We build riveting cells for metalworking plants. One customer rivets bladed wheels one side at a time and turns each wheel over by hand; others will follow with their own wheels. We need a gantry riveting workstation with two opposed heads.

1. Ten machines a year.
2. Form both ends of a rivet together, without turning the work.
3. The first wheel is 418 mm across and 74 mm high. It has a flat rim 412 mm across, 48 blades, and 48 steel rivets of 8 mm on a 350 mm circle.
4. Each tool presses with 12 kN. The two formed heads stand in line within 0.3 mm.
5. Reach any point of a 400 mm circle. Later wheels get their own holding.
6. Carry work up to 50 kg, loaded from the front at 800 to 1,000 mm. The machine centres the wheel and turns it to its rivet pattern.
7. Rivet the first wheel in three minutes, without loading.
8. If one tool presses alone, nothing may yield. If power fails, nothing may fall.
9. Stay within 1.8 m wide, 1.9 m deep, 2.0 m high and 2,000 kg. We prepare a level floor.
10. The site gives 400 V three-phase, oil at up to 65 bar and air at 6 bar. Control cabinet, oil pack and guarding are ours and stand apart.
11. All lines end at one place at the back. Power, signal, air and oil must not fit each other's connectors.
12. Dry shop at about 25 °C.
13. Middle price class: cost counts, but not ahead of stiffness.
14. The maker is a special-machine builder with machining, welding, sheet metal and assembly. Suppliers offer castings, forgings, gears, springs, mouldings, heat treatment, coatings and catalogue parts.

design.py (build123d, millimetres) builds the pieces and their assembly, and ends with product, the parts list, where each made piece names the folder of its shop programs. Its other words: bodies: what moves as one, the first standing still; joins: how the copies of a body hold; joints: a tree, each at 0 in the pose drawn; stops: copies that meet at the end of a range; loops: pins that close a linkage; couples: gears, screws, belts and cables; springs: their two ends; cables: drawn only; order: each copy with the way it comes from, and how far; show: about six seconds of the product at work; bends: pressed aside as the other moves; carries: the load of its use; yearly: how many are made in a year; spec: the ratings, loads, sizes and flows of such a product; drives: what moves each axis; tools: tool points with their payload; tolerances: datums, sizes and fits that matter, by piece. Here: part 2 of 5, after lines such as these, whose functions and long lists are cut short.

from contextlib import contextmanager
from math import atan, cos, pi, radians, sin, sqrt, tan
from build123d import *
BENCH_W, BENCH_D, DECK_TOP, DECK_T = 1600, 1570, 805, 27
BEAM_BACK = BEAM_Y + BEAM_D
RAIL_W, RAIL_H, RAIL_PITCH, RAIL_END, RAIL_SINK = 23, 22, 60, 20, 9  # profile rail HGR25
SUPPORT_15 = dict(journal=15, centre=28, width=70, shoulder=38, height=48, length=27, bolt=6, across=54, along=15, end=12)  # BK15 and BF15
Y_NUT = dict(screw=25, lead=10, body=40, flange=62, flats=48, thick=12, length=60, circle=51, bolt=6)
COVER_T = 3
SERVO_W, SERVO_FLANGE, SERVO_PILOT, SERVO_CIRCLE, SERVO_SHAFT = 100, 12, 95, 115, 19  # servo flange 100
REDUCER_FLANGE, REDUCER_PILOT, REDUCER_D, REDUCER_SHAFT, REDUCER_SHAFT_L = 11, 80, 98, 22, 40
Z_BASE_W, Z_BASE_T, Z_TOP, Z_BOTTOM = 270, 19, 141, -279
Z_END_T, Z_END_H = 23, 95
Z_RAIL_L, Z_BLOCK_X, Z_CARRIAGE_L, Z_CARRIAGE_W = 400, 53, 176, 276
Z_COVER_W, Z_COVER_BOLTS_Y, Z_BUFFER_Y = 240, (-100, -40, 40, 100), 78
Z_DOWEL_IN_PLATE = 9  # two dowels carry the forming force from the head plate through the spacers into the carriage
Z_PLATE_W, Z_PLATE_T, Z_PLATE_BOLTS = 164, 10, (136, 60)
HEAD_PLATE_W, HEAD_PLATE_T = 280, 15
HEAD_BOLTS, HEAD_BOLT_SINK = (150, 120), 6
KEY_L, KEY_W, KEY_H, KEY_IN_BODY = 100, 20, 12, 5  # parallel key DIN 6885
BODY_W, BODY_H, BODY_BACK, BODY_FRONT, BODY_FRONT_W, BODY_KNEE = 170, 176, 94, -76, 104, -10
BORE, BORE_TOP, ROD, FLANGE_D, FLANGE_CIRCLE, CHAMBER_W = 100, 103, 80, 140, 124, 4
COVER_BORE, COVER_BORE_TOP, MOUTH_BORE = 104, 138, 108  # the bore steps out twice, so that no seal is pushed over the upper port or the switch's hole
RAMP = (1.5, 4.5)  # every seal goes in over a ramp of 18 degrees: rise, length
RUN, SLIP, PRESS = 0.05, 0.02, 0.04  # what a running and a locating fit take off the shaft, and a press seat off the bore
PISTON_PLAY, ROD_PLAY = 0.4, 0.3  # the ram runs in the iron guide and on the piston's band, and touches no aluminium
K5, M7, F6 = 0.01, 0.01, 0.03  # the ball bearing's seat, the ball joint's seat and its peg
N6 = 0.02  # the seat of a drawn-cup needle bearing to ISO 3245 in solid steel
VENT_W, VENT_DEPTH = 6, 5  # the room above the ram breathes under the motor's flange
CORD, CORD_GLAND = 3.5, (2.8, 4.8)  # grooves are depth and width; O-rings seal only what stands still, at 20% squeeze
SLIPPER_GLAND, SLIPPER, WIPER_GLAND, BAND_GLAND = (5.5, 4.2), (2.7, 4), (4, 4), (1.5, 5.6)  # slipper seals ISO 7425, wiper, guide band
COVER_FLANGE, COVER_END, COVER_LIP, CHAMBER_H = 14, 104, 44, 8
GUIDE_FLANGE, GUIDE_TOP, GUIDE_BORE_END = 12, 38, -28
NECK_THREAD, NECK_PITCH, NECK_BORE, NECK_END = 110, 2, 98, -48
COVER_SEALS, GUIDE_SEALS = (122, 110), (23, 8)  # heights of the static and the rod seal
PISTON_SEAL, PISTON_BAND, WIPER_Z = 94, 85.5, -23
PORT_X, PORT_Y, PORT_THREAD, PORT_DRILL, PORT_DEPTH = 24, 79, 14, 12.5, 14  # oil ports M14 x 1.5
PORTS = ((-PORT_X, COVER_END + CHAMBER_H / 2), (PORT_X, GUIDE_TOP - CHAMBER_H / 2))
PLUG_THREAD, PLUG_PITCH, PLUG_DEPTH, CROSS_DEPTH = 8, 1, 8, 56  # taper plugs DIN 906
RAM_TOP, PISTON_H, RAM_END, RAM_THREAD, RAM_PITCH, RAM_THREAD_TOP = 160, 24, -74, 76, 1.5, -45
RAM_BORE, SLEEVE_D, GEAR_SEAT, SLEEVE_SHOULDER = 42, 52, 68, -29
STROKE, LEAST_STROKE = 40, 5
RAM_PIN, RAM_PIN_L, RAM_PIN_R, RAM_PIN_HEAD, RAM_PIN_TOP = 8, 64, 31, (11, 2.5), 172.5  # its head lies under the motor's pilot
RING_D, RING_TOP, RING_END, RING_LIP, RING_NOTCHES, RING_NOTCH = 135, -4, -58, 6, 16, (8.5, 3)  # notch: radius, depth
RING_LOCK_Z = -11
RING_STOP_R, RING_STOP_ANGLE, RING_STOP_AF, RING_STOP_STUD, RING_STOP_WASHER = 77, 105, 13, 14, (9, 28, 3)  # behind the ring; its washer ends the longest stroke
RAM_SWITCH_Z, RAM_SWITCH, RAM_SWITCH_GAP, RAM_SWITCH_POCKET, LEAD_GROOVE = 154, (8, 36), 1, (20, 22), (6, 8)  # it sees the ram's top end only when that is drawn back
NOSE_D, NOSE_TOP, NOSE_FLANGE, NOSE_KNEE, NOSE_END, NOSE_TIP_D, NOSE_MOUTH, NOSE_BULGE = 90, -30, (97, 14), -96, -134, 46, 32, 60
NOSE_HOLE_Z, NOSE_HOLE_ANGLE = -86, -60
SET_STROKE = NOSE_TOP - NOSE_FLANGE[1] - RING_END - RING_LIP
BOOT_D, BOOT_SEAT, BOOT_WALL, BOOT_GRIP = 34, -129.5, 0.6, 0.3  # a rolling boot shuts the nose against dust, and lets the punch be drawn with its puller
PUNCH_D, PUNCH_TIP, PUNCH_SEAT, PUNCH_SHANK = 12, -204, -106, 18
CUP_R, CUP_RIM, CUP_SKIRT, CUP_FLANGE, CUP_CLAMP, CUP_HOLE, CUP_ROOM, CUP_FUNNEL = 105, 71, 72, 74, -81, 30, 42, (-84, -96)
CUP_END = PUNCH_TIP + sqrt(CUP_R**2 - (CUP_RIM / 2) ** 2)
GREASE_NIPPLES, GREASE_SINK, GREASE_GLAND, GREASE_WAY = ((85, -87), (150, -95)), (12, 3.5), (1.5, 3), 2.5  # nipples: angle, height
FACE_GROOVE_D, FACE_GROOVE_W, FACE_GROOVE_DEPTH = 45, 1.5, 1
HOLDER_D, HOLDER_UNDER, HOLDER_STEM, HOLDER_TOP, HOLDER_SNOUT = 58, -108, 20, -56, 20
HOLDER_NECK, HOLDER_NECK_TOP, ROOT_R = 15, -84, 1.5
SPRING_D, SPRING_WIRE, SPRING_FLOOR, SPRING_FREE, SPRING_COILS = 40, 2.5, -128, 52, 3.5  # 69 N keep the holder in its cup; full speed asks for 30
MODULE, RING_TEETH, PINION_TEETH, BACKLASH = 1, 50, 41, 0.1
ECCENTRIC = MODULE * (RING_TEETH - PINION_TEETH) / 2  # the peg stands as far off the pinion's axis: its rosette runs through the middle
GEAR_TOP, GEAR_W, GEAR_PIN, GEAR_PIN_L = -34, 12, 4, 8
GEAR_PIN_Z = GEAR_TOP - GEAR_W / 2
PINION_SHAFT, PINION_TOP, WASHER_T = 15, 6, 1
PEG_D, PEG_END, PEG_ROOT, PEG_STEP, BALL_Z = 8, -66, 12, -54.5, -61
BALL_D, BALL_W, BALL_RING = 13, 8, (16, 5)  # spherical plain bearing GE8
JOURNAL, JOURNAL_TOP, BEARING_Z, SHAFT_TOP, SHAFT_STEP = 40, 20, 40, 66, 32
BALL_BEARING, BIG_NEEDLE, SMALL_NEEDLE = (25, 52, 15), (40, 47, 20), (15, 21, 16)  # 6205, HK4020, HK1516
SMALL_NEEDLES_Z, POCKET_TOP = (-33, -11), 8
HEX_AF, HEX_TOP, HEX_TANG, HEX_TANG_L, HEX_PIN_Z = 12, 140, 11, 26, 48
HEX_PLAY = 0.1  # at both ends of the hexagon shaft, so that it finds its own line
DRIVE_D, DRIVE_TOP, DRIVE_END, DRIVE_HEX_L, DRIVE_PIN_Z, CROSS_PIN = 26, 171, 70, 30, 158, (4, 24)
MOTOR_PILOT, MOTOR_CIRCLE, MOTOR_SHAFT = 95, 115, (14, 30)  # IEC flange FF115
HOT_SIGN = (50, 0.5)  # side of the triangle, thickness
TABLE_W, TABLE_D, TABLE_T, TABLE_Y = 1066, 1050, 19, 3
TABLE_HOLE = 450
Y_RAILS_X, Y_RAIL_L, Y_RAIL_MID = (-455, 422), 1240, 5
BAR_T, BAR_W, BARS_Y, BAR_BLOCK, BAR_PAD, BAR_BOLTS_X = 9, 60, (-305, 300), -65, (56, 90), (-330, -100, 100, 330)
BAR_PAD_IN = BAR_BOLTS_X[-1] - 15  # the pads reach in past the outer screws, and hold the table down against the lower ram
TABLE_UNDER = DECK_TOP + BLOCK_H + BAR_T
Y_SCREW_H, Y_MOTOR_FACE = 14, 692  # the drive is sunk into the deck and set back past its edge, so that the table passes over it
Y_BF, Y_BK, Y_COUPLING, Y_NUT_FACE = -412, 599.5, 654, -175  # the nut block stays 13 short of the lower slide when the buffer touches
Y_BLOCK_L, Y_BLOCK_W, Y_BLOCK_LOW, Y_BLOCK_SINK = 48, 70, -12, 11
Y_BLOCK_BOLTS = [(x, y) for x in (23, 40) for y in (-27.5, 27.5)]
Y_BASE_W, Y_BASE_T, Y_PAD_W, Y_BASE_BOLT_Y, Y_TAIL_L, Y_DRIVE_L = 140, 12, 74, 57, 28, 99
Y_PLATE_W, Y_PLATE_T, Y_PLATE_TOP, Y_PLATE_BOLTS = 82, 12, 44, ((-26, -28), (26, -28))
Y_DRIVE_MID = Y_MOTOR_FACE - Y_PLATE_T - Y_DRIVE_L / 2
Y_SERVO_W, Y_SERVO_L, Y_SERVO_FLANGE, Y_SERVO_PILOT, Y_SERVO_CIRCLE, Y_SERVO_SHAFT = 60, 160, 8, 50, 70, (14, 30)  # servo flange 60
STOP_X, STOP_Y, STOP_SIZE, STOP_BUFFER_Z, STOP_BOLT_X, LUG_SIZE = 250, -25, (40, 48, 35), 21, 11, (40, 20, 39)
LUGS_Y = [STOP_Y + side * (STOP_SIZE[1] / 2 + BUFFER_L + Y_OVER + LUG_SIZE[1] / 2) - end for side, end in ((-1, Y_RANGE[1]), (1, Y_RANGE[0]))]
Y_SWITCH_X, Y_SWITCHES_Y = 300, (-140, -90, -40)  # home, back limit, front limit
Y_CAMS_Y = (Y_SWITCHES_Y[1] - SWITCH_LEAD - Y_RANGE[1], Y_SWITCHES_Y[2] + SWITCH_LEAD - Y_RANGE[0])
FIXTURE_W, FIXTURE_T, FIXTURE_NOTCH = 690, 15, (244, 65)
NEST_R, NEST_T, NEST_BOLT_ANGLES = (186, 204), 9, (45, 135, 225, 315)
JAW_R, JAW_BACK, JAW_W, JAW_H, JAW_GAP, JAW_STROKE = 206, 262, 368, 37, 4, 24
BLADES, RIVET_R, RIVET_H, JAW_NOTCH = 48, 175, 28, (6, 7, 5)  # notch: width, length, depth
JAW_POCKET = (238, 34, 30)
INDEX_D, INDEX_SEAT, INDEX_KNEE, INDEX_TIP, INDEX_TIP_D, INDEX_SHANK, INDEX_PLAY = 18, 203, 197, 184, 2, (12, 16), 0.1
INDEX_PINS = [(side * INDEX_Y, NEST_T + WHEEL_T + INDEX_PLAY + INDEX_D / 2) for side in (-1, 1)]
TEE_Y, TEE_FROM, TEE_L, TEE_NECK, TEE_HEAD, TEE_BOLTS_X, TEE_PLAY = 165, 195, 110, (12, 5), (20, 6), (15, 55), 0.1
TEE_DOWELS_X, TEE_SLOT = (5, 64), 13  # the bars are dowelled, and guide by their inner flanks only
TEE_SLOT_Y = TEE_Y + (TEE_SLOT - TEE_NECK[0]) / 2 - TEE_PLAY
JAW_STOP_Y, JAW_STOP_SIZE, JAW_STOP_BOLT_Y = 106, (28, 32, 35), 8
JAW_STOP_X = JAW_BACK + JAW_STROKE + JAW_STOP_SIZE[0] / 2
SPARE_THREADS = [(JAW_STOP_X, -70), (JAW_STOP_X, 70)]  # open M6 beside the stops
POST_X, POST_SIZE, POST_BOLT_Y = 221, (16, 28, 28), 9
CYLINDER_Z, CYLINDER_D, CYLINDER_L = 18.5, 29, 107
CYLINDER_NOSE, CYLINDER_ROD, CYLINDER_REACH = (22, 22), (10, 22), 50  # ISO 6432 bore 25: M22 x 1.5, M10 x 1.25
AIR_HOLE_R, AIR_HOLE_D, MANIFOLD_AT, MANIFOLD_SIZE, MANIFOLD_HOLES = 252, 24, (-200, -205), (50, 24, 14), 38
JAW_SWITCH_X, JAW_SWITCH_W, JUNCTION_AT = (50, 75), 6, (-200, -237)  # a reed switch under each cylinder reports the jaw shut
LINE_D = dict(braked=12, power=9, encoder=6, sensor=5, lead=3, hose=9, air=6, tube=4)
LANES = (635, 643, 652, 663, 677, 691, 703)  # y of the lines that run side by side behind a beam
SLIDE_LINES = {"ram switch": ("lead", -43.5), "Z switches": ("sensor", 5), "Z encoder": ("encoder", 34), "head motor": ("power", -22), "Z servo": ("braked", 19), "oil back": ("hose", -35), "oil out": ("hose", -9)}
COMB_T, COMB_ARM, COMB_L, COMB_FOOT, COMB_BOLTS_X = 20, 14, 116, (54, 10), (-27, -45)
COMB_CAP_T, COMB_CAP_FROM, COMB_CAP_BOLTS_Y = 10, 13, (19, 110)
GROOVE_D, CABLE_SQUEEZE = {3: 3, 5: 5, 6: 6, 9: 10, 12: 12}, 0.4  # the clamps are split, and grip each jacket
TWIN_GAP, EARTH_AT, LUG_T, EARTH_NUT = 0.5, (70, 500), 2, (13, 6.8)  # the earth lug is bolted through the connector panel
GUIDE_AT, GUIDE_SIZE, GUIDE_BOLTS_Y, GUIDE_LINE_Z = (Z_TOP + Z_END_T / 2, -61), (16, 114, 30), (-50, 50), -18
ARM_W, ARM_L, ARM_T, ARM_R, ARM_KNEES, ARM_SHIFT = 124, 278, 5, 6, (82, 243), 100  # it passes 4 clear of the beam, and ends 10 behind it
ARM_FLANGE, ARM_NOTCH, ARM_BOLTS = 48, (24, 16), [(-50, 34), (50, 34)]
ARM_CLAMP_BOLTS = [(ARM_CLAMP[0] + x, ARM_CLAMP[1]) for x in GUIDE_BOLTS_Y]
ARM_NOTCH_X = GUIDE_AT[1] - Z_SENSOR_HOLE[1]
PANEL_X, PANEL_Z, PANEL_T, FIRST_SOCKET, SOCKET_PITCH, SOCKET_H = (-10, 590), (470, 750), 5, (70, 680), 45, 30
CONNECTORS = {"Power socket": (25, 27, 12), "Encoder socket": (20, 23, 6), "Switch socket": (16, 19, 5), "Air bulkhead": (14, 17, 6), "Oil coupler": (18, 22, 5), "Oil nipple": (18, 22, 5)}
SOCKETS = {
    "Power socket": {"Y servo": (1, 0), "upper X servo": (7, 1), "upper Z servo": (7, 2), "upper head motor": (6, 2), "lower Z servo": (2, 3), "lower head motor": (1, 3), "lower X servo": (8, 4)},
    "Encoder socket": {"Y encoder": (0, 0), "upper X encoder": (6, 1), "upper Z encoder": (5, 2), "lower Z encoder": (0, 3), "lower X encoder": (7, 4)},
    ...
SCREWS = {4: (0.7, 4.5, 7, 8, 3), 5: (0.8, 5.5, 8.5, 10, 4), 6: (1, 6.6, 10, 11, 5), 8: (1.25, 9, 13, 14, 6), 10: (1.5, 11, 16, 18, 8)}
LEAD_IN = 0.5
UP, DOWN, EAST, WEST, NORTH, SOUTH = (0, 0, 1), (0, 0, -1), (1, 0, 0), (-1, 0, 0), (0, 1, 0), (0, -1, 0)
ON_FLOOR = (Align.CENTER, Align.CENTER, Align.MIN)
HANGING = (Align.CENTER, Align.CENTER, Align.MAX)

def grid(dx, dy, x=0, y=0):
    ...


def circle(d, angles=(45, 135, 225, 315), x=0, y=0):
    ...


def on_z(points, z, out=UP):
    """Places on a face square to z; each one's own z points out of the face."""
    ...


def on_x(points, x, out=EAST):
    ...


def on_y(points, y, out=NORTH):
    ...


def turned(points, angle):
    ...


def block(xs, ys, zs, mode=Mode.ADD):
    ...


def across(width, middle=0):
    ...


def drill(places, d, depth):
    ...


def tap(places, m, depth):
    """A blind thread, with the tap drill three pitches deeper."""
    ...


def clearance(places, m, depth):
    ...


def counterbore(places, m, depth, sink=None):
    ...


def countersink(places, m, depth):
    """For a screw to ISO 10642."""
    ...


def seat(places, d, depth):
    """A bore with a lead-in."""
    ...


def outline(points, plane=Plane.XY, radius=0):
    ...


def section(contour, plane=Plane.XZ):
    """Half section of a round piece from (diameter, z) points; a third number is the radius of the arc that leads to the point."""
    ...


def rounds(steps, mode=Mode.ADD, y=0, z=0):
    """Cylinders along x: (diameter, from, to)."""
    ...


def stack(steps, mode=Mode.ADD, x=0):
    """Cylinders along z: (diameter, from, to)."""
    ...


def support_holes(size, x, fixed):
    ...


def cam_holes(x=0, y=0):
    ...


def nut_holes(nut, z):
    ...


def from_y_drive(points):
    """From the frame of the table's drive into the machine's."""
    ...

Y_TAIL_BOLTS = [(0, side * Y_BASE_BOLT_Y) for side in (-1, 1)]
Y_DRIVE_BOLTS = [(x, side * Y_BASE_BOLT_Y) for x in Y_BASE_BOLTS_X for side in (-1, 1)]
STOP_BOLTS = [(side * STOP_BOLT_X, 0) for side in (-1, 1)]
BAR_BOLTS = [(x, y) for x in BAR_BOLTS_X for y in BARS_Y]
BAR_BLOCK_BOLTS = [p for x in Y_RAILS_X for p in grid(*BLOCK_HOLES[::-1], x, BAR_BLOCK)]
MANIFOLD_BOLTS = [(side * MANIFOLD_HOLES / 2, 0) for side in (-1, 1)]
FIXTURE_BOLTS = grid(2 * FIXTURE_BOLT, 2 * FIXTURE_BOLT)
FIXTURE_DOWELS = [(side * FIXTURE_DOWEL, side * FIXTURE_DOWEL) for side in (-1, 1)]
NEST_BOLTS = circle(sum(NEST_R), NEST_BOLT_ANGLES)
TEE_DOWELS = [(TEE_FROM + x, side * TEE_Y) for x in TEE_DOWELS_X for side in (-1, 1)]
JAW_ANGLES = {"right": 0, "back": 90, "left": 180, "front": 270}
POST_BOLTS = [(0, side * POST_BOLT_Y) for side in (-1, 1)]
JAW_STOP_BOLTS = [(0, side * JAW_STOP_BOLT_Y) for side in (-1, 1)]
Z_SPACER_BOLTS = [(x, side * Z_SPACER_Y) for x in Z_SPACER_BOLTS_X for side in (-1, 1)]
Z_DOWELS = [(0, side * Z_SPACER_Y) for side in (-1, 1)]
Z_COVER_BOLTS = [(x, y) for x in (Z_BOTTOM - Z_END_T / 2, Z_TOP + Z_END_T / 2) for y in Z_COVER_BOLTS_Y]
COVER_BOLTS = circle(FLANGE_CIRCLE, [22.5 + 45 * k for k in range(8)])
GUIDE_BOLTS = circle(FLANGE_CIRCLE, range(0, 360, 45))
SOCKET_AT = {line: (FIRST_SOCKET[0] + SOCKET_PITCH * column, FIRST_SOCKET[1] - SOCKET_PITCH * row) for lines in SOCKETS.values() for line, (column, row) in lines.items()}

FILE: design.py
def make_z_motor_plate():
    with BuildPart() as part:
        Box(SERVO_W, Z_PLATE_W, Z_PLATE_T, align=ON_FLOOR)
        seat(on_z([(0, 0)], Z_PLATE_T), REDUCER_PILOT, Z_PLATE_T)
        countersink(on_z(grid(*Z_PLATE_BOLTS[::-1]), Z_PLATE_T), 8, Z_PLATE_T)
        countersink(on_z(circle(SERVO_CIRCLE), 0, DOWN), 8, Z_PLATE_T)
    return part.part


def make_z_cover():
    with BuildPart() as part:
        block((Z_BOTTOM - Z_END_T, Z_TOP + Z_END_T), across(Z_COVER_W), (0, COVER_T))
        countersink(on_z(Z_COVER_BOLTS, COVER_T), 4, COVER_T)
    return part.part


def make_head_plate():
    with BuildPart() as part:
        Box(Z_CARRIAGE_L, HEAD_PLATE_W, HEAD_PLATE_T, align=ON_FLOOR)
        with BuildSketch(Plane.XY.offset(HEAD_PLATE_T)):
            SlotOverall(KEY_L, KEY_W, rotation=90)
        extrude(amount=KEY_IN_BODY - KEY_H - 0.2, mode=Mode.SUBTRACT)
        counterbore(on_z(Z_SPACER_BOLTS, HEAD_PLATE_T), 8, HEAD_PLATE_T)
        counterbore(on_z(grid(*HEAD_BOLTS), 0, DOWN), 10, HEAD_PLATE_T, HEAD_BOLT_SINK)
        seat(on_z(Z_DOWELS, 0, DOWN), 10, Z_DOWEL_IN_PLATE + 2)
    return part.part


# ================================================================ table and its drive
def make_table():
    under = [(x, y - TABLE_Y) for x, y in from_y_drive([(Y_NUT_FACE + x, y) for x, y in Y_BLOCK_BOLTS]) + [(STOP_X + x, y) for x, _ in STOP_BOLTS for y in LUGS_Y]]
    small = [(Y_SWITCH_X, y - TABLE_Y) for at in Y_CAMS_Y for y, _ in cam_holes(at)] + [(x + dx, y) for x, y in (MANIFOLD_AT, JUNCTION_AT) for dx, _ in MANIFOLD_BOLTS]
    with BuildPart() as part:
        Box(TABLE_W, TABLE_D, TABLE_T, align=ON_FLOOR)
        drill(on_z([(0, 0)], TABLE_T), TABLE_HOLE, TABLE_T)
        drill(on_z(circle(2 * AIR_HOLE_R, JAW_ANGLES.values()), TABLE_T), AIR_HOLE_D, TABLE_T)
        countersink(on_z([(x, y - TABLE_Y) for x, y in BAR_BOLTS], TABLE_T), 6, TABLE_T)
        drill(on_z(FIXTURE_BOLTS, TABLE_T), 10, TABLE_T)
        seat(on_z(FIXTURE_DOWELS, TABLE_T), 12, TABLE_T)
        tap(on_z(under, 0, DOWN), 6, 12)
        tap(on_z(small, 0, DOWN), 4, 12)
    return part.part


def make_cross_bar():
    with BuildPart() as part:
        block((Y_RAILS_X[0], Y_RAILS_X[1]), across(BAR_W), (0, BAR_T))
        for side, x in zip((-1, 1), Y_RAILS_X):
            block((side * BAR_PAD_IN, x + side * BAR_PAD[0] / 2), (BAR_BLOCK - BAR_PAD[1] / 2, BAR_W / 2), (0, BAR_T))
        countersink(on_z(BAR_BLOCK_BOLTS, BAR_T), 6, BAR_T)
        drill(on_z([(x, 0) for x in BAR_BOLTS_X], BAR_T), 6, BAR_T)
    return part.part


def make_y_base(length, bolts, supports, plate_bolts=()):
    """Bolted under the deck; its pad reaches up into the slot. z = 0 is the top of the deck."""
    pad = Y_SCREW_H - SUPPORT_15["centre"]
    with BuildPart() as part:
        block(across(length), across(Y_BASE_W), (-DECK_T - Y_BASE_T, -DECK_T))
        block(across(length), across(Y_PAD_W), (-DECK_T, pad))
        clearance(on_z(bolts, -DECK_T), 8, Y_BASE_T)
        tap(on_z(supports, pad), 6, 16)
        if plate_bolts:
            tap(on_x(plate_bolts, length / 2), 6, 15)
    return part.part


def make_y_drive_base():
    return make_y_base(Y_DRIVE_L, Y_DRIVE_BOLTS, support_holes(SUPPORT_15, Y_BK - Y_DRIVE_MID, True), Y_PLATE_BOLTS)


def make_y_tail_base():
    return make_y_base(Y_TAIL_L, Y_TAIL_BOLTS, support_holes(SUPPORT_15, 0, False))


def make_y_motor_plate():
    with BuildPart() as part:
        block((-Y_PLATE_T, 0), across(Y_PLATE_W), (-DECK_T - Y_BASE_T, Y_PLATE_TOP))
        seat(on_x([(0, Y_SCREW_H)], 0), Y_SERVO_PILOT, Y_PLATE_T)
        drill(on_x(circle(Y_SERVO_CIRCLE, y=Y_SCREW_H), 0), 5, Y_PLATE_T)
        clearance(on_x(Y_PLATE_BOLTS, 0), 6, Y_PLATE_T)
    return part.part


def make_y_nut_block():
    top = TABLE_UNDER - DECK_TOP
    with BuildPart() as part:
        block((0, Y_BLOCK_L), across(Y_BLOCK_W), (Y_BLOCK_LOW, top))
        seat(on_x([(0, Y_SCREW_H)], 0, WEST), Y_NUT["body"], Y_BLOCK_L)
        tap(on_x(nut_holes(Y_NUT, Y_SCREW_H), 0, WEST), 6, 11)
        counterbore(on_z(Y_BLOCK_BOLTS, Y_BLOCK_LOW, DOWN), 6, top - Y_BLOCK_LOW, Y_BLOCK_SINK)
    return part.part


def make_stop_block():
    with BuildPart() as part:
        Box(*STOP_SIZE, align=ON_FLOOR)
        counterbore(on_z(STOP_BOLTS, STOP_SIZE[2]), 8, STOP_SIZE[2], 9)
        tap(on_y([(0, STOP_BUFFER_Z)], STOP_SIZE[1] / 2) + on_y([(0, STOP_BUFFER_Z)], -STOP_SIZE[1] / 2, SOUTH), 6, 12)
    return part.part


def make_stop_lug():
    with BuildPart() as part:
        Box(*LUG_SIZE, align=HANGING)
        counterbore(on_z(STOP_BOLTS, -LUG_SIZE[2], DOWN), 6, LUG_SIZE[2], 9)
    return part.part


# ================================================================ fixture
def make_fixture_base():
    """z = 0 is its top."""
    small = [(TEE_FROM + x, side * TEE_Y) for x in TEE_BOLTS_X for side in (-1, 1)] + [(JAW_STOP_X, side * JAW_STOP_Y + y) for side in (-1, 1) for _, y in JAW_STOP_BOLTS]
    with BuildPart() as part:
        with BuildSketch():
            Rectangle(FIXTURE_W, FIXTURE_W)
            Circle(NEST_R[0], mode=Mode.SUBTRACT)
            with PolarLocations(FIXTURE_W / 2, 4):
                RectangleRounded(FIXTURE_W - 2 * FIXTURE_NOTCH[0], FIXTURE_NOTCH[1], 8, mode=Mode.SUBTRACT)
        extrude(amount=-FIXTURE_T)
        countersink(on_z(FIXTURE_BOLTS, 0), 10, FIXTURE_T)
        seat(on_z(FIXTURE_DOWELS, 0), 12, FIXTURE_T)
        seat(on_z([p for a in JAW_ANGLES.values() for p in turned(TEE_DOWELS, a)], 0), 4, FIXTURE_T)
        drill(on_z(turned(FIXTURE_DOWELS, 90), 0), 10, FIXTURE_T)  # jacking threads
        drill(on_z([p for a in JAW_ANGLES.values() for p in turned(SPARE_THREADS, a)], 0), 6, FIXTURE_T)
        drill(on_z(NEST_BOLTS + [p for a in JAW_ANGLES.values() for p in turned(small, a)], 0), 5, FIXTURE_T)
        countersink(on_z([p for a in JAW_ANGLES.values() for p in turned([(POST_X, y) for _, y in POST_BOLTS], a)], -FIXTURE_T, DOWN), 5, FIXTURE_T)
    return part.part


def make_nest():
    with BuildPart() as part:
        Cylinder(NEST_R[1], NEST_T, align=ON_FLOOR)
        drill(on_z([(0, 0)], NEST_T), 2 * NEST_R[0], NEST_T)
        countersink(on_z(NEST_BOLTS, NEST_T), 5, NEST_T)
    return part.part


BLADE_ANGLES = [(k + 0.5) * 360 / BLADES for k in range(-BLADES // 2, BLADES // 2)]
JAW_NOTCHES = circle(2 * JAW_R + 3, [a for a in BLADE_ANGLES if abs(a) < 45])


def make_jaw():
    width, length, depth = JAW_NOTCH
    half = JAW_W / 2
    with BuildPart() as part:
        with BuildSketch():
            Polygon((JAW_GAP, 0), (half + JAW_GAP, -half), (JAW_BACK, -half), (JAW_BACK, half), (half + JAW_GAP, half), align=None)
            Circle(JAW_R, mode=Mode.SUBTRACT)
        extrude(amount=JAW_H)
        with BuildSketch(Plane.XY.offset(JAW_H)), Locations(*JAW_NOTCHES):
            SlotOverall(2 * length, width)
        extrude(amount=-depth, mode=Mode.SUBTRACT)
        with BuildSketch(), Locations((JAW_R - 20, 0)):
            RectangleRounded(2 * (JAW_POCKET[0] - JAW_R + 20), JAW_POCKET[1], 6.5)
        extrude(amount=JAW_POCKET[2], mode=Mode.SUBTRACT)
        drill(on_x(INDEX_PINS, INDEX_SEAT), INDEX_D + 0.5, INDEX_SEAT - INDEX_TIP)
        seat(on_x(INDEX_PINS, INDEX_SEAT, WEST), INDEX_SHANK[0], INDEX_SHANK[1] + 2)
        for y in (-TEE_SLOT_Y, TEE_SLOT_Y):
            block((0, JAW_BACK), across(TEE_SLOT, y), (0, TEE_NECK[1]), Mode.SUBTRACT)
            block((0, JAW_BACK), across(TEE_HEAD[0] + 2, y), (TEE_NECK[1] - TEE_PLAY, TEE_NECK[1] + TEE_HEAD[1] + 1 - TEE_PLAY), Mode.SUBTRACT)
        drill(on_x([(0, CYLINDER_Z)], JAW_BACK), CYLINDER_NOSE[0], JAW_BACK - JAW_POCKET[0] + 1)
    return part.part


INDEX_OUT = [(INDEX_TIP_D, INDEX_SEAT - INDEX_TIP), (INDEX_D, INDEX_SEAT - INDEX_KNEE), (INDEX_D, 0), (INDEX_SHANK[0] + SLIP, 0),
             (INDEX_SHANK[0] + SLIP, LEAD_IN - INDEX_SHANK[1]), (INDEX_SHANK[0] - 2 * LEAD_IN, -INDEX_SHANK[1])]


def make_index_pin():
    """z = 0 bears on the jaw."""
    return make_round(INDEX_OUT, solid_through(INDEX_OUT))


def make_tee_bar():
    height = TEE_NECK[1] + TEE_HEAD[1]
    with BuildPart() as part:
        block((0, TEE_L), across(TEE_NECK[0]), (0, TEE_NECK[1]))
        block((0, TEE_L), across(TEE_HEAD[0]), (TEE_NECK[1], height))
        counterbore(on_z([(x, 0) for x in TEE_BOLTS_X], height), 5, height, 5.2)
        seat(on_z([(x, 0) for x in TEE_DOWELS_X], height), 4, height)
    return part.part


def make_jaw_stop():
    with BuildPart() as part:
        Box(*JAW_STOP_SIZE, align=ON_FLOOR)
        chamfer(part.edges().filter_by(Axis.Z), 3)
        counterbore(on_z(JAW_STOP_BOLTS, JAW_STOP_SIZE[2]), 5, JAW_STOP_SIZE[2])
    return part.part


def make_rod_post():
    with BuildPart() as part:
        Box(*POST_SIZE, align=ON_FLOOR)
        drill(on_x([(0, CYLINDER_Z)], POST_SIZE[0] / 2), CYLINDER_ROD[0], POST_SIZE[0])
        tap(on_z(POST_BOLTS, 0, DOWN), 5, 12)
    return part.part


# ================================================================ cable ways
def groove_of(kind):
    """Diameter and depth of the groove in each half of a clamp."""
    return GROOVE_D[LINE_D[kind]], (LINE_D[kind] - CABLE_SQUEEZE) / 2


COMB_GROOVES = [(y - BEAM_BACK, *groove_of(kind)) for y, (kind, _) in zip(LANES, SLIDE_LINES.values())]
GUIDE_GROOVES = [(y, *groove_of(kind)) for kind, y in SLIDE_LINES.values()]


def make_cable_comb():
    """y = 0 bears on the back of a beam, and the cap on x = 0."""
    with BuildPart() as part:
        with BuildSketch() as plan:
            Rectangle(*COMB_FOOT, align=(Align.MAX, Align.MIN))
            Rectangle(COMB_ARM, COMB_L, align=(Align.MAX, Align.MIN))
            fillet(plan.vertices().sort_by_distance((-COMB_ARM, COMB_FOOT[1], 0))[0], 4.5)
        extrude(amount=COMB_T / 2, both=True)
        for y, d, depth in COMB_GROOVES:
            drill(on_z([(d / 2 - depth, y)], COMB_T / 2), d, COMB_T)
        clearance(on_y([(x, 0) for x in COMB_BOLTS_X], COMB_FOOT[1]), 6, COMB_FOOT[1])
        drill(on_x([(y, 0) for y in COMB_CAP_BOLTS_Y], 0), 5, COMB_ARM)
    return part.part


def make_comb_cap():
    with BuildPart() as part:
        block((0, COMB_CAP_T), (COMB_CAP_FROM, COMB_L), across(COMB_T))
        for y, d, depth in COMB_GROOVES:
            drill(on_z([(depth - d / 2, y)], COMB_T / 2), d, COMB_T)
        clearance(on_x([(y, 0) for y in COMB_CAP_BOLTS_Y], COMB_CAP_T), 5, COMB_CAP_T)
    return part.part


def make_guide_half(back):
    """One half of the clamp behind a vertical slide; z = 0 is the slide's back."""
    inward = 1 if back > GUIDE_LINE_Z else -1
    with BuildPart() as part:
        block(across(GUIDE_SIZE[0]), across(GUIDE_SIZE[1]), (GUIDE_LINE_Z, back))
        for y, d, depth in GUIDE_GROOVES:
            rounds([(d, *across(GUIDE_SIZE[0]))], Mode.SUBTRACT, y, GUIDE_LINE_Z + inward * (depth - d / 2))
        clearance(on_z([(0, y) for y in GUIDE_BOLTS_Y], 0), 5, GUIDE_SIZE[2])
    return part.part


def make_cable_guide():
    return make_guide_half(0)


def make_guide_cap():
    return make_guide_half(-GUIDE_SIZE[2])


def arm_plan(front):
    middle = [(0, front), (0, ARM_KNEES[0]), (ARM_SHIFT, ARM_KNEES[1]), (ARM_SHIFT, ARM_L)]
    return [(x + side * ARM_W / 2, y) for side in (1, -1) for x, y in middle[::side]]


def make_cable_arm():
    """y = 0 bears on the back of a vertical slide, and the lines run over z = 0."""
    knee = ARM_R + ARM_T + 1
    with BuildPart() as part:
        with BuildSketch(Plane.YZ) as side:
            Polygon((0, -ARM_T), (knee, -ARM_T), (knee, 0), (ARM_T, 0), (ARM_T, ARM_FLANGE), (0, ARM_FLANGE), align=None)
            fillet(side.vertices().sort_by_distance((ARM_T, 0, 0))[0], ARM_R)
            fillet(side.vertices().sort_by_distance((0, -ARM_T, 0))[0], ARM_R + ARM_T)
        extrude(amount=ARM_W / 2, both=True)
        extrude(outline(arm_plan(knee)), -ARM_T)
        block(across(ARM_NOTCH[0], ARM_NOTCH_X), (0, ARM_NOTCH[1]), (-ARM_T, ARM_FLANGE), Mode.SUBTRACT)
        clearance(on_y(ARM_BOLTS, ARM_T), 8, ARM_T)
        drill(on_z(ARM_CLAMP_BOLTS, 0), 5, ARM_T)
    return part.part


def make_connector_panel():
    """x and y are the machine's x and z."""
    with BuildPart() as part:
        block(PANEL_X, PANEL_Z, (-PANEL_T, 0))
        for piece, lines in SOCKETS.items():
            drill(on_z([SOCKET_AT[line] for line in lines], 0), CONNECTORS[piece][0], PANEL_T)
        clearance(on_z([EARTH_AT], 0), 8, PANEL_T)
    return part.part


# ================================================================ riveting head
# Round pieces: OUT is the outside and IN the inside, each as (diameter, z) from the top down.
def start(d, z, way=-1, c=LEAD_IN):
    """The chamfer at the top of an outside (way -1) or a bore (way 1)."""
    return [(d + 2 * way * c, z), (d, z - c)]


def finish(d, z, way=-1, c=LEAD_IN):
    return [(d, z + c), (d + 2 * way * c, z)]


def root(d, z, way=1, r=1):
    """The fillet where a diameter meets the shoulder below it (way 1) or above it (way -1)."""
    return [(d, z + r), (d + 2 * r, z, -r)] if way > 0 else [(d + 2 * r, z), (d, z - r, -r)]


def ramp(d, z, way, end):
    """The lead-in for a seal, on an outside (way -1) or in a bore (way 1), at its top (end 1) or bottom (end -1)."""
    return [(d + 2 * way * RAMP[0], z), (d, z - end * RAMP[1])][::end]


def gland(d, z, way, size):
    """A groove in an outside (way -1) or a bore (way 1); its floor is measured from the nominal diameter."""
    depth, width = size
    floor = round(d) + 2 * way * depth
    return [(d, z + width / 2), (floor, z + width / 2), (floor, z - width / 2), (d, z - width / 2)]


def make_round(outside, inside):
    with BuildPart() as part:
        revolve(round_section(outside, inside), Axis.Z)
    return part.part


def round_section(outside, inside):
    back = [(*p[:2], *([-q[2]] if len(q) == 3 else [])) for p, q in zip(inside[::-1], [(0, 0), *inside[::-1]])]
    return section([*outside, *back])


def on_cup(d):
    return PUNCH_TIP + sqrt(CUP_R**2 - (d / 2) ** 2)


COVER_SEAT = BODY_H - COVER_FLANGE
COVER_NOSE, GUIDE_NOSE = COVER_BORE - 2 * CHAMBER_W, BORE - 2 * CHAMBER_W
BODY_IN = [(FLANGE_D, BODY_H), (FLANGE_D, COVER_SEAT), (MOUTH_BORE, COVER_SEAT), (MOUTH_BORE, COVER_BORE_TOP), *ramp(COVER_BORE, COVER_BORE_TOP, 1, 1), (COVER_BORE, BORE_TOP),
           *ramp(BORE, BORE_TOP, 1, 1), *ramp(BORE, GUIDE_FLANGE, 1, -1), (FLANGE_D, GUIDE_FLANGE), (FLANGE_D, 0)]
COVER_OUT = [*start(FLANGE_D - 0.2, BODY_H), (FLANGE_D - 0.2, COVER_SEAT), (COVER_BORE - SLIP, COVER_SEAT), *gland(COVER_BORE - SLIP, COVER_SEALS[0], -1, CORD_GLAND),
             *finish(COVER_BORE - SLIP, COVER_END + CHAMBER_H, c=1), (COVER_NOSE, COVER_END + CHAMBER_H), (COVER_NOSE, COVER_END)]
COVER_IN = [*start(MOTOR_PILOT, BODY_H, 1), (MOTOR_PILOT, BODY_H - 3.5), (COVER_LIP, BODY_H - 3.5), (COVER_LIP, COVER_SEAT), (ROD + ROD_PLAY, COVER_SEAT),
            *gland(ROD + ROD_PLAY, COVER_SEALS[1], 1, SLIPPER_GLAND), *finish(ROD + ROD_PLAY, COVER_END, 1, 1)]
GUIDE_OUT = [(GUIDE_NOSE, GUIDE_TOP), (GUIDE_NOSE, GUIDE_TOP - CHAMBER_H), *start(BORE - SLIP, GUIDE_TOP - CHAMBER_H, c=1), *gland(BORE - SLIP, GUIDE_SEALS[0], -1, CORD_GLAND),
             (BORE - SLIP, GUIDE_FLANGE), (FLANGE_D - 0.2, GUIDE_FLANGE), *finish(FLANGE_D - 0.2, 0), (NECK_THREAD - 3, 0), (NECK_THREAD - 3, -4), (NECK_THREAD, -4), *finish(NECK_THREAD, NECK_END, c=1.5)]

GUIDE_IN = [*start(ROD, GUIDE_TOP, 1, 1), *gland(ROD, GUIDE_SEALS[1], 1, SLIPPER_GLAND), *gland(ROD, WIPER_Z, 1, WIPER_GLAND), *finish(ROD, GUIDE_BORE_END, 1, 1),
            (NECK_BORE, GUIDE_BORE_END), *finish(NECK_BORE, NECK_END, 1)]
PISTON_D, PISTON_END = BORE - PISTON_PLAY, COVER_END - PISTON_H
RAM_PILOT, ROD_END = ROD - 2 * RAMP[0], GEAR_PIN_Z + 3  # the ring gear's pin lies in the nose's pilot, below what the seals touch
RAM_OUT = [*ramp(ROD - RUN, RAM_TOP, -1, 1), (ROD - RUN, COVER_END), *start(PISTON_D, COVER_END), *gland(PISTON_D, PISTON_SEAL, -1, SLIPPER_GLAND), *gland(PISTON_D, PISTON_BAND, -1, BAND_GLAND),
           *finish(PISTON_D, PISTON_END), (ROD - RUN, PISTON_END), *ramp(ROD - RUN, ROD_END, -1, -1), (RAM_PILOT - RUN, RAM_THREAD_TOP),
           (RAM_THREAD - 2.5, RAM_THREAD_TOP), (RAM_THREAD - 2.5, RAM_THREAD_TOP - 3), (RAM_THREAD, RAM_THREAD_TOP - 3), *finish(RAM_THREAD, RAM_END, c=1)]
BEARING_TOP = BEARING_Z + BALL_BEARING[2]
RAM_IN = [*start(RAM_BORE, RAM_TOP, 1), (RAM_BORE, BEARING_TOP), (SLEEVE_D, BEARING_TOP), *finish(SLEEVE_D, SLEEVE_SHOULDER, 1), (GEAR_SEAT, SLEEVE_SHOULDER), *finish(GEAR_SEAT, RAM_END, 1)]
RING_FLOOR = RING_END + RING_LIP
RING_OUT = [*start(RING_D, RING_TOP, c=1), *finish(RING_D, RING_END, c=1)]
RING_IN = [*start(NECK_THREAD, RING_TOP, 1), (NECK_THREAD, RING_FLOOR + 4), (NECK_THREAD + 0.6, RING_FLOOR + 4), (NECK_THREAD + 0.6, RING_FLOOR), (NOSE_D + 0.5, RING_FLOOR), *finish(NOSE_D + 0.5, RING_END, 1)]
NOSE_OUT = [*start(NOSE_FLANGE[0], NOSE_TOP), (NOSE_FLANGE[0], NOSE_TOP - NOSE_FLANGE[1]), (NOSE_D, NOSE_TOP - NOSE_FLANGE[1]), (NOSE_D, NOSE_KNEE), (NOSE_TIP_D, NOSE_END, NOSE_BULGE)]
NOSE_CORE = RAM_THREAD - RAM_PITCH
NOSE_IN = [*start(ROD + 0.5, NOSE_TOP, 1), (ROD + 0.5, ROD_END), *start(RAM_PILOT, ROD_END, 1), (RAM_PILOT, RAM_THREAD_TOP - 1), (RAM_THREAD, RAM_THREAD_TOP - 1.5),
           (RAM_THREAD, RAM_END - 1), (RAM_THREAD + 0.6, RAM_END - 1), (RAM_THREAD + 0.6, RAM_END - 5), (NOSE_CORE, RAM_END - 5), (NOSE_CORE, CUP_CLAMP), (CUP_SKIRT, CUP_CLAMP), (CUP_SKIRT, HOLDER_UNDER - 3),
           (SPRING_D + 6, SPRING_FLOOR + 3), (SPRING_D + 1, SPRING_FLOOR + 3), (SPRING_D + 1, SPRING_FLOOR), (NOSE_MOUTH, SPRING_FLOOR), (NOSE_MOUTH, BOOT_SEAT), (BOOT_D, BOOT_SEAT), *finish(BOOT_D, NOSE_END, 1)]
GEAR_END = GEAR_TOP - GEAR_W
SLEEVE_OUT = [*start(SLEEVE_D - SLIP, BEARING_Z - 0.1), (SLEEVE_D - SLIP, SLEEVE_SHOULDER), (GEAR_SEAT - 0.2, SLEEVE_SHOULDER), *finish(GEAR_SEAT - 0.2, GEAR_TOP)]
NEEDLE_TOP = GEAR_TOP + 1 + BIG_NEEDLE[2]
SLEEVE_IN = [(BIG_NEEDLE[1] - 2, BEARING_Z - 0.1), (BIG_NEEDLE[1] - 2, NEEDLE_TOP), (BIG_NEEDLE[1] - PRESS, NEEDLE_TOP), *finish(BIG_NEEDLE[1] - PRESS, GEAR_TOP, 1)]
CUP_TOP = GEAR_END - 0.1
SKIRT_D = CUP_SKIRT - 0.1
CUP_OUT = [*start(GEAR_SEAT - RUN, CUP_TOP), (GEAR_SEAT - RUN, RAM_END), (CUP_FLANGE, RAM_END), *finish(CUP_FLANGE, CUP_CLAMP, c=0.2), (SKIRT_D, CUP_CLAMP),
           *(p for _, z in GREASE_NIPPLES for p in gland(SKIRT_D, z, -1, GREASE_GLAND)), *finish(SKIRT_D, CUP_END, c=0.3)]
CUP_IN = [*start(CUP_ROOM, CUP_TOP, 1), (CUP_ROOM, CUP_FUNNEL[0]), (CUP_HOLE, CUP_FUNNEL[1]), *finish(CUP_HOLE, on_cup(CUP_HOLE + 2 * LEAD_IN), 1), (CUP_RIM, CUP_END, CUP_R)]
FACE_GROOVE_Z = round(on_cup(FACE_GROOVE_D) + FACE_GROOVE_DEPTH, 1)
GREASE_WAYS = [(GREASE_NIPPLES[0][1], (CUP_SKIRT - CUP_HOLE) / 2), (GREASE_NIPPLES[1][1], (CUP_SKIRT - FACE_GROOVE_D + GREASE_WAY) / 2)]  # height, depth
SPRING_BORE = SPRING_D - 2 * SPRING_WIRE
HOLDER_END = PUNCH_SEAT - PUNCH_SHANK
HOLDER_BACK = on_cup(HOLDER_STEM)
HOLDER_WAIST = [(HOLDER_STEM, HOLDER_NECK_TOP), *root(HOLDER_NECK, HOLDER_NECK_TOP, -1, ROOT_R), *root(HOLDER_NECK, HOLDER_BACK, 1, ROOT_R)]
HOLDER_OUT = [*start(HOLDER_STEM, HOLDER_TOP, c=0.3), *HOLDER_WAIST, (HOLDER_STEM, HOLDER_BACK), (HOLDER_D, on_cup(HOLDER_D), CUP_R), (HOLDER_D, HOLDER_UNDER),
              *root(SPRING_BORE - 2, HOLDER_UNDER, -1), (SPRING_BORE - 2, HOLDER_UNDER - 3), *root(HOLDER_SNOUT, HOLDER_UNDER - 3, -1), *finish(HOLDER_SNOUT, HOLDER_END)]
BALL_SEAT, MAGNET, MAGNET_SINK = BALL_Z - BALL_RING[1] / 2, (8, 3), 0.1  # the punch bears on steel, not on the magnet
SHAFT_OUT = [*start(BALL_BEARING[0], SHAFT_TOP, c=1), (BALL_BEARING[0], BEARING_TOP + 2), (BALL_BEARING[0] - 2.4, BEARING_TOP + 2), (BALL_BEARING[0] - 2.4, BEARING_TOP - 1), (BALL_BEARING[0] + K5, BEARING_TOP - 1),
             (BALL_BEARING[0] + K5, BEARING_Z), (SHAFT_STEP, BEARING_Z), *root(SHAFT_STEP, JOURNAL_TOP), *start(JOURNAL, JOURNAL_TOP, c=1), *finish(JOURNAL, GEAR_TOP)]
PINION_FACE = GEAR_TOP - WASHER_T
PINION_BACK, PINION_COLLAR = PINION_FACE - 1, 26
PINION_OUT = [*start(PINION_SHAFT, PINION_TOP, c=1), (PINION_SHAFT, PINION_FACE), (PINION_COLLAR, PINION_FACE), (PINION_COLLAR, PINION_BACK)]
PEG_OUT = [(PEG_ROOT, GEAR_END), (PEG_ROOT, PEG_STEP), *root(PEG_D - F6, PEG_STEP, -1, ROOT_R), *finish(PEG_D - F6, PEG_END)]
GEAR_OUT = [*start(GEAR_SEAT - RUN, GEAR_TOP), *finish(GEAR_SEAT - RUN, GEAR_END)]
HEX_END = SHAFT_TOP - HEX_TANG_L
HEX_OUT = [*start(HEX_AF + 3, HEX_TOP, c=2), (HEX_AF + 3, SHAFT_TOP), (HEX_TANG - HEX_PLAY, SHAFT_TOP), *finish(HEX_TANG - HEX_PLAY, HEX_END)]
DRIVE_OUT = [*start(DRIVE_D, DRIVE_TOP), *finish(DRIVE_D, DRIVE_END)]
RAM_PIN_SEAT = RAM_PIN_TOP - RAM_PIN_HEAD[1]
RAM_PIN_OUT = [*start(RAM_PIN_HEAD[0] - 0.2, RAM_PIN_TOP, c=0.3), (RAM_PIN_HEAD[0] - 0.2, RAM_PIN_SEAT), (RAM_PIN + PRESS, RAM_PIN_SEAT), (RAM_PIN + PRESS, COVER_SEAT + 0.5), (RAM_PIN - RUN, COVER_SEAT),
               *finish(RAM_PIN - RUN, RAM_PIN_TOP - RAM_PIN_L, c=1)]
PUNCH_OUT = [*start(PUNCH_D - SLIP, PUNCH_SEAT), *finish(PUNCH_D - SLIP, PUNCH_TIP, c=1)]
RING_STOP_AT, RING_STOP_L = circle(2 * RING_STOP_R, [RING_STOP_ANGLE]), STROKE - SET_STROKE - RING_END
RAM_SWITCH_SEAT = on_y([(0, RAM_SWITCH_Z)], BODY_BACK - RAM_SWITCH_POCKET[1])


def on_nose(angle, z, sink=0):
    return Rot(0, 0, angle) * on_x([(0, z)], NOSE_D / 2 - sink)[0]


def solid_through(outside):
    return [(0, outside[0][1]), (0, outside[-1][1])]


def make_head_body():
    half = [(BODY_FRONT_W / 2, BODY_FRONT), (BODY_W / 2, BODY_KNEE), (BODY_W / 2, BODY_BACK)]
    with BuildPart() as part:
        extrude(outline(half + [(-x, y) for x, y in half[::-1]]), BODY_H)
        revolve(round_section(BODY_IN, solid_through(BODY_IN)), Axis.Z, mode=Mode.SUBTRACT)
        drill(on_y([(0, RAM_SWITCH_Z)], BODY_BACK), *RAM_SWITCH_POCKET)
        drill(RAM_SWITCH_SEAT, RAM_SWITCH[0], RAM_SWITCH[1])
        block(across(LEAD_GROOVE[0]), (BODY_BACK - LEAD_GROOVE[1], BODY_BACK), (RAM_SWITCH_Z, BODY_H), Mode.SUBTRACT)
        tap(on_z(RING_STOP_AT, 0, DOWN), 8, RING_STOP_STUD + 2)
        tap(on_z(COVER_BOLTS, COVER_SEAT) + on_z(GUIDE_BOLTS, GUIDE_FLANGE, DOWN), 6, 17)
        for x, z in PORTS:
            drill(on_z([(x, PORT_Y)], BODY_H), PORT_THREAD, PORT_DEPTH)
            drill(on_z([(x, PORT_Y)], BODY_H), PORT_DRILL, BODY_H - z + 5)
            drill(on_y([(x, z)], BODY_BACK), PLUG_THREAD, PLUG_DEPTH + 2)
            drill(on_y([(x, z)], BODY_BACK), PLUG_THREAD - PLUG_PITCH, CROSS_DEPTH)
        tap(on_y(grid(*HEAD_BOLTS[::-1], 0, BODY_H / 2), BODY_BACK), 10, 20)
        with BuildSketch(Plane((0, BODY_BACK, BODY_H / 2), x_dir=EAST, z_dir=NORTH)):
            SlotOverall(KEY_L, KEY_W)
        extrude(amount=-KEY_IN_BODY, mode=Mode.SUBTRACT)
    return part.part


def make_cylinder_cover():
    with BuildPart() as part:
        revolve(round_section(COVER_OUT, COVER_IN), Axis.Z)
        counterbore(on_z(COVER_BOLTS, BODY_H), 6, COVER_FLANGE)
        drill(on_z(circle(MOTOR_CIRCLE), BODY_H), 8, COVER_FLANGE)
        drill(on_z([(RAM_PIN_R, 0)], BODY_H), RAM_PIN, COVER_FLANGE)
        drill(on_z([(RAM_PIN_R, 0)], RAM_PIN_TOP), *RAM_PIN_HEAD)
        drill(on_y([(0, RAM_SWITCH_Z)], COVER_BORE / 2), RAM_SWITCH[0] + 2, COVER_BORE / 2)
        block(across(VENT_W), (0, FLANGE_D), (BODY_H - VENT_DEPTH, BODY_H), Mode.SUBTRACT)
    return part.part


def make_ram_guide():
    with BuildPart() as part:
        revolve(round_section(GUIDE_OUT, GUIDE_IN), Axis.Z)
        counterbore(on_z(GUIDE_BOLTS, 0, DOWN), 6, GUIDE_FLANGE)
    return part.part


def make_ram():
    with BuildPart() as part:
        revolve(round_section(RAM_OUT, RAM_IN), Axis.Z)
        drill(on_z([(RAM_PIN_R, 0)], RAM_TOP), RAM_PIN + 0.2, RAM_PIN_L - 10)
        drill(on_x([(0, GEAR_PIN_Z)], ROD / 2), GEAR_PIN, GEAR_PIN_L)
    return part.part


def make_ram_pin():
    return make_round(RAM_PIN_OUT, solid_through(RAM_PIN_OUT))


def make_stroke_ring():
    radius, depth = RING_NOTCH
    with BuildPart() as part:
        revolve(round_section(RING_OUT, RING_IN), Axis.Z)
        with BuildSketch(Plane.XY.offset(RING_END)), PolarLocations(RING_D / 2 - depth + radius, RING_NOTCHES, 180 / RING_NOTCHES):
            Circle(radius)
        extrude(amount=RING_TOP - RING_END, mode=Mode.SUBTRACT)
        drill(on_y([(0, RING_LOCK_Z)], RING_D / 2), 6, (RING_D - NECK_THREAD) / 2 + 1)
    return part.part


def make_nose_cap():
    with BuildPart() as part:
        revolve(round_section(NOSE_OUT, NOSE_IN), Axis.Z)
        drill([on_nose(NOSE_HOLE_ANGLE + a, NOSE_HOLE_Z) for a in (0, 180)], 8, 3.5)  # for a pin spanner
        nipples = [on_nose(*at) for at in GREASE_NIPPLES]
        drill(nipples, *GREASE_SINK)
        drill(nipples, 6, NOSE_D / 4)
    return part.part


def make_bearing_sleeve():
    return make_round(SLEEVE_OUT, SLEEVE_IN)


def make_pressure_cup():
    with BuildPart() as part:
        revolve(round_section(CUP_OUT, CUP_IN), Axis.Z)
        with BuildSketch(Plane.XY.offset(FACE_GROOVE_Z)):
            Circle((FACE_GROOVE_D + FACE_GROOVE_W) / 2)
            Circle((FACE_GROOVE_D - FACE_GROOVE_W) / 2, mode=Mode.SUBTRACT)
        extrude(amount=CUP_END - FACE_GROOVE_Z, mode=Mode.SUBTRACT)
        for z, depth in GREASE_WAYS:
            drill(on_y([(0, z)], CUP_SKIRT / 2), GREASE_WAY, depth)
        drill(on_z([(0, FACE_GROOVE_D / 2)], FACE_GROOVE_Z, DOWN), FACE_GROOVE_W - 0.1, GREASE_WAYS[1][0] - FACE_GROOVE_Z)
    return part.part


def make_tool_holder():
    with BuildPart() as part:
        revolve(round_section(HOLDER_OUT, solid_through(HOLDER_OUT)), Axis.Z)
        drill(on_z([(0, 0)], HOLDER_TOP), BALL_RING[0] - M7, HOLDER_TOP - BALL_SEAT)
        drill(on_z([(0, 0)], HOLDER_TOP), BALL_D, HOLDER_TOP - BALL_SEAT + 6)
        seat(on_z([(0, 0)], HOLDER_END, DOWN), PUNCH_D, PUNCH_SHANK)
        drill(on_z([(0, 0)], HOLDER_END, DOWN), MAGNET[0] + 0.1, PUNCH_SHANK + MAGNET_SINK + MAGNET[1])
    return part.part


def make_punch():
    return make_round(PUNCH_OUT, solid_through(PUNCH_OUT))


def make_eccentric_shaft():
    with BuildPart() as part:
        revolve(round_section(SHAFT_OUT, solid_through(SHAFT_OUT)), Axis.Z)
        seat(on_z([(ECCENTRIC, 0)], GEAR_TOP, DOWN), SMALL_NEEDLE[1] - N6, POCKET_TOP - GEAR_TOP)
        seat(on_z([(0, 0)], SHAFT_TOP), HEX_TANG, HEX_TANG_L + 2)
        drill(on_x([(0, HEX_PIN_Z)], JOURNAL / 2), CROSS_PIN[0], JOURNAL)
    return part.part


def gear_outline(teeth, inner, outer, thickness):
    """Involute teeth of 20 degrees between two radii, one of them on +x; thickness is measured on the pitch circle."""
    pitch = MODULE * teeth / 2
    base = pitch * cos(radians(20))
    involute = lambda r: (t := sqrt(max((r / base) ** 2 - 1, 0))) - atan(t)
    flank = [(r, thickness / 2 / pitch + involute(pitch) - involute(r)) for r in (inner + (outer - inner) * k / 4 for k in range(5))]
    tooth = [(r, -a) for r, a in flank] + flank[::-1]
    return [(r * cos(a + k * 2 * pi / teeth), r * sin(a + k * 2 * pi / teeth)) for k in range(teeth) for r, a in tooth]


RING_GAPS = gear_outline(RING_TEETH, MODULE * (RING_TEETH / 2 - 0.8), MODULE * (RING_TEETH / 2 + 1.25), MODULE * pi / 2 + BACKLASH)


def make_ring_gear():
    with BuildPart() as part:
        revolve(round_section(GEAR_OUT, solid_through(GEAR_OUT)), Axis.Z)
        extrude(outline(RING_GAPS, Plane.XY.offset(GEAR_END)), GEAR_W, mode=Mode.SUBTRACT)
        drill(on_x([(0, GEAR_PIN_Z)], GEAR_SEAT / 2), GEAR_PIN + 0.1, 5)
    return part.part


def make_pinion():
    teeth = gear_outline(PINION_TEETH, MODULE * (PINION_TEETH / 2 - 1.25), MODULE * (PINION_TEETH / 2 + 1), MODULE * pi / 2 - BACKLASH)
    with BuildPart() as part:
        extrude(outline(teeth, Plane.XY.offset(GEAR_END)), PINION_BACK - GEAR_END)
        revolve(round_section(PINION_OUT, solid_through(PINION_OUT)), Axis.Z)
        peg = Plane.XZ.shift_origin((-ECCENTRIC, 0, 0))
        revolve(section([*PEG_OUT, *solid_through(PEG_OUT)[::-1]], peg), Axis(peg.origin, UP))
    return part.part


def make_polygon_shaft():
    with BuildPart() as part:
        with BuildSketch(Plane.XY.offset(HEX_END)):
            RegularPolygon(HEX_AF / 2, 6, major_radius=False)
        extrude(amount=HEX_TOP - HEX_END)
        revolve(round_section(HEX_OUT, solid_through(HEX_OUT)), Axis.Z, mode=Mode.INTERSECT)
        drill(on_x([(0, HEX_PIN_Z)], HEX_AF / 2), CROSS_PIN[0], HEX_AF)
    return part.part


def make_drive_sleeve():
    with BuildPart() as part:
        revolve(round_section(DRIVE_OUT, solid_through(DRIVE_OUT)), Axis.Z)
        seat(on_z([(0, 0)], DRIVE_TOP), MOTOR_SHAFT[0], DRIVE_TOP - DRIVE_END - DRIVE_HEX_L)
        with BuildSketch(Plane.XY.offset(DRIVE_END)):
            RegularPolygon((HEX_AF + HEX_PLAY) / 2, 6, major_radius=False)
        extrude(amount=DRIVE_HEX_L, mode=Mode.SUBTRACT)
        drill(on_x([(0, DRIVE_PIN_Z)], DRIVE_D / 2), CROSS_PIN[0], DRIVE_D)
    return part.part


def make_holder_spring():
    return make_ring(SPRING_BORE, SPRING_D, HOLDER_UNDER - SPRING_FLOOR)


# ================================================================ bought parts
def make_ring(bore, d, width):
    with BuildPart() as part:
        Cylinder(d / 2, width, align=ON_FLOOR)
        drill(on_z([(0, 0)], width), bore, width)
    return part.part


def make_bearing_ring(bore, d, width):
    with BuildPart() as part:
        revolve(round_section([*start(d, width, c=0.4), *finish(d, 0, c=0.4)], [*start(bore, width, 1, 0.4), *finish(bore, 0, 1, 0.4)]), Axis.Z)
    return part.part


def hex_socket(z, key, depth):
    with BuildSketch(Plane.XY.offset(z)) as sketch:
        RegularPolygon(key / 2, 6, major_radius=False)
    extrude(sketch.sketch, -depth, mode=Mode.SUBTRACT)


def make_cap_screw(m, length):
    with BuildPart() as part:
        stack([(m, -length, 0), (SCREWS[m][2], 0, m)])
        hex_socket(m, SCREWS[m][4], 0.55 * m)
    return part.part


def make_flat_screw(m, length):
    with BuildPart() as part:
        stack([(m, -length, 0)])
        Cone(m / 2, 1.12 * m, 0.62 * m, align=HANGING)
        hex_socket(0, 0.62 * m, 0.44 * m)
    return part.part


def make_hex_bolt(m, length):
    with BuildPart() as part:
        with BuildSketch():
            RegularPolygon(6.5, 6, major_radius=False)
        extrude(amount=5.3)
        stack([(m, -length, 0)])
    return part.part


def make_set_screw(m, length):
    with BuildPart() as part:
        revolve(section([(0, 0), (m, 0), *finish(m, -length, c=0.6), (0, -length)]), Axis.Z)
        hex_socket(0, m / 2, 0.39 * length)
    return part.part


def make_dowel(d, length, edge=None):
    with BuildPart() as part:
        Cylinder(d / 2, length, align=ON_FLOOR)
        chamfer(part.edges().filter_by(GeomType.CIRCLE), edge or d / 10)
    return part.part


def make_o_ring(bore):
    with BuildPart() as part:
        Torus((bore + CORD) / 2, CORD / 2)
    return part.part


def make_slipper_seal(d, way):
    """The slipper ring runs on diameter d; the O-ring that presses it lies inside (way -1) or outside (way 1)."""
    depth, width = SLIPPER
    with BuildPart() as part:
        with BuildSketch(Plane.XZ):
            with Locations((d / 2 + way * depth / 2, 0)):
                Rectangle(depth, width)
            with Locations((d / 2 + way * (depth + CORD / 2 - 0.05), 0)):
                Circle(CORD / 2)
        revolve(axis=Axis.Z)
    return part.part


def make_wiper():
    depth, half = WIPER_GLAND[0], WIPER_GLAND[1] / 2 - 0.2
    return make_round([(ROD + 2 * depth, half), (ROD + 2 * depth, -half)], [(ROD + 2, half), (ROD - 1.2, 0.5 - half), (ROD - 1.2, -half)])


def make_boot():
    """A rim for the nose's mouth, one fold that bulges outward, and a collar round the punch."""
    rim, collar = BOOT_D - 4, PUNCH_D + 3
    fold, knee = (rim - collar) / 4, NOSE_END + 0.5
    return make_round([(BOOT_D + BOOT_GRIP, BOOT_SEAT), (BOOT_D + BOOT_GRIP, knee), (rim + 2 * BOOT_WALL, knee), (collar + 2 * fold, knee - fold - BOOT_WALL, fold + BOOT_WALL),
                       (collar - 2 * BOOT_WALL, knee, fold + BOOT_WALL), (PUNCH_D - BOOT_GRIP, knee)],
                      [(rim, BOOT_SEAT), (rim, knee), (collar + 2 * fold, knee - fold, fold), (collar, knee, fold), (collar, BOOT_SEAT), (PUNCH_D - BOOT_GRIP, BOOT_SEAT)])


def hexagon(key, height):
    with BuildSketch() as sketch:
        RegularPolygon(key / 2, 6, major_radius=False)
    extrude(sketch.sketch, height)


def make_grease_nipple():
    with BuildPart() as part:
        hexagon(7, 3)
        stack([(6, -5, 0)])
        with Locations((0, 0, 3)):
            Cone(1, 2.5, 1.5, align=HANGING, mode=Mode.SUBTRACT)
    return part.part


def make_ram_switch():
    """z = 0 is the face of its lock nut."""
    tip = ROD / 2 + RAM_SWITCH_GAP - BODY_BACK + RAM_SWITCH_POCKET[1]
    with BuildPart() as part:
        hexagon(13, 4)
        stack([(RAM_SWITCH[0], tip, tip + RAM_SWITCH[1])])
    return part.part


def make_hot_sign():
    """An upright triangle; z = 0 sticks to the head's body."""
    side, thickness = HOT_SIGN
    low = -side * sqrt(3) / 6
    with BuildPart() as part:
        extrude(outline([(-side / 2, low), (side / 2, low), (0, -2 * low)], radius=3), thickness)
    return part.part


def make_ring_stop():
    with BuildPart() as part:
        hexagon(RING_STOP_AF, RING_STOP_L)
        stack([(8, -RING_STOP_STUD, 0)])
        drill(on_z([(0, 0)], RING_STOP_L), 8, 16)
    return part.part


def rail_outline(play=0):
    w = RAIL_W / 2 + play
    half = [(w, 0), (w, 7 + play), (w - 3, 10 + play), (w - 3, 13 - play), (w, 16 - play), (w, 20 + play), (w - 2, RAIL_H + play)]
    return outline(half + [(-y, z) for y, z in half[::-1]], Plane.YZ)
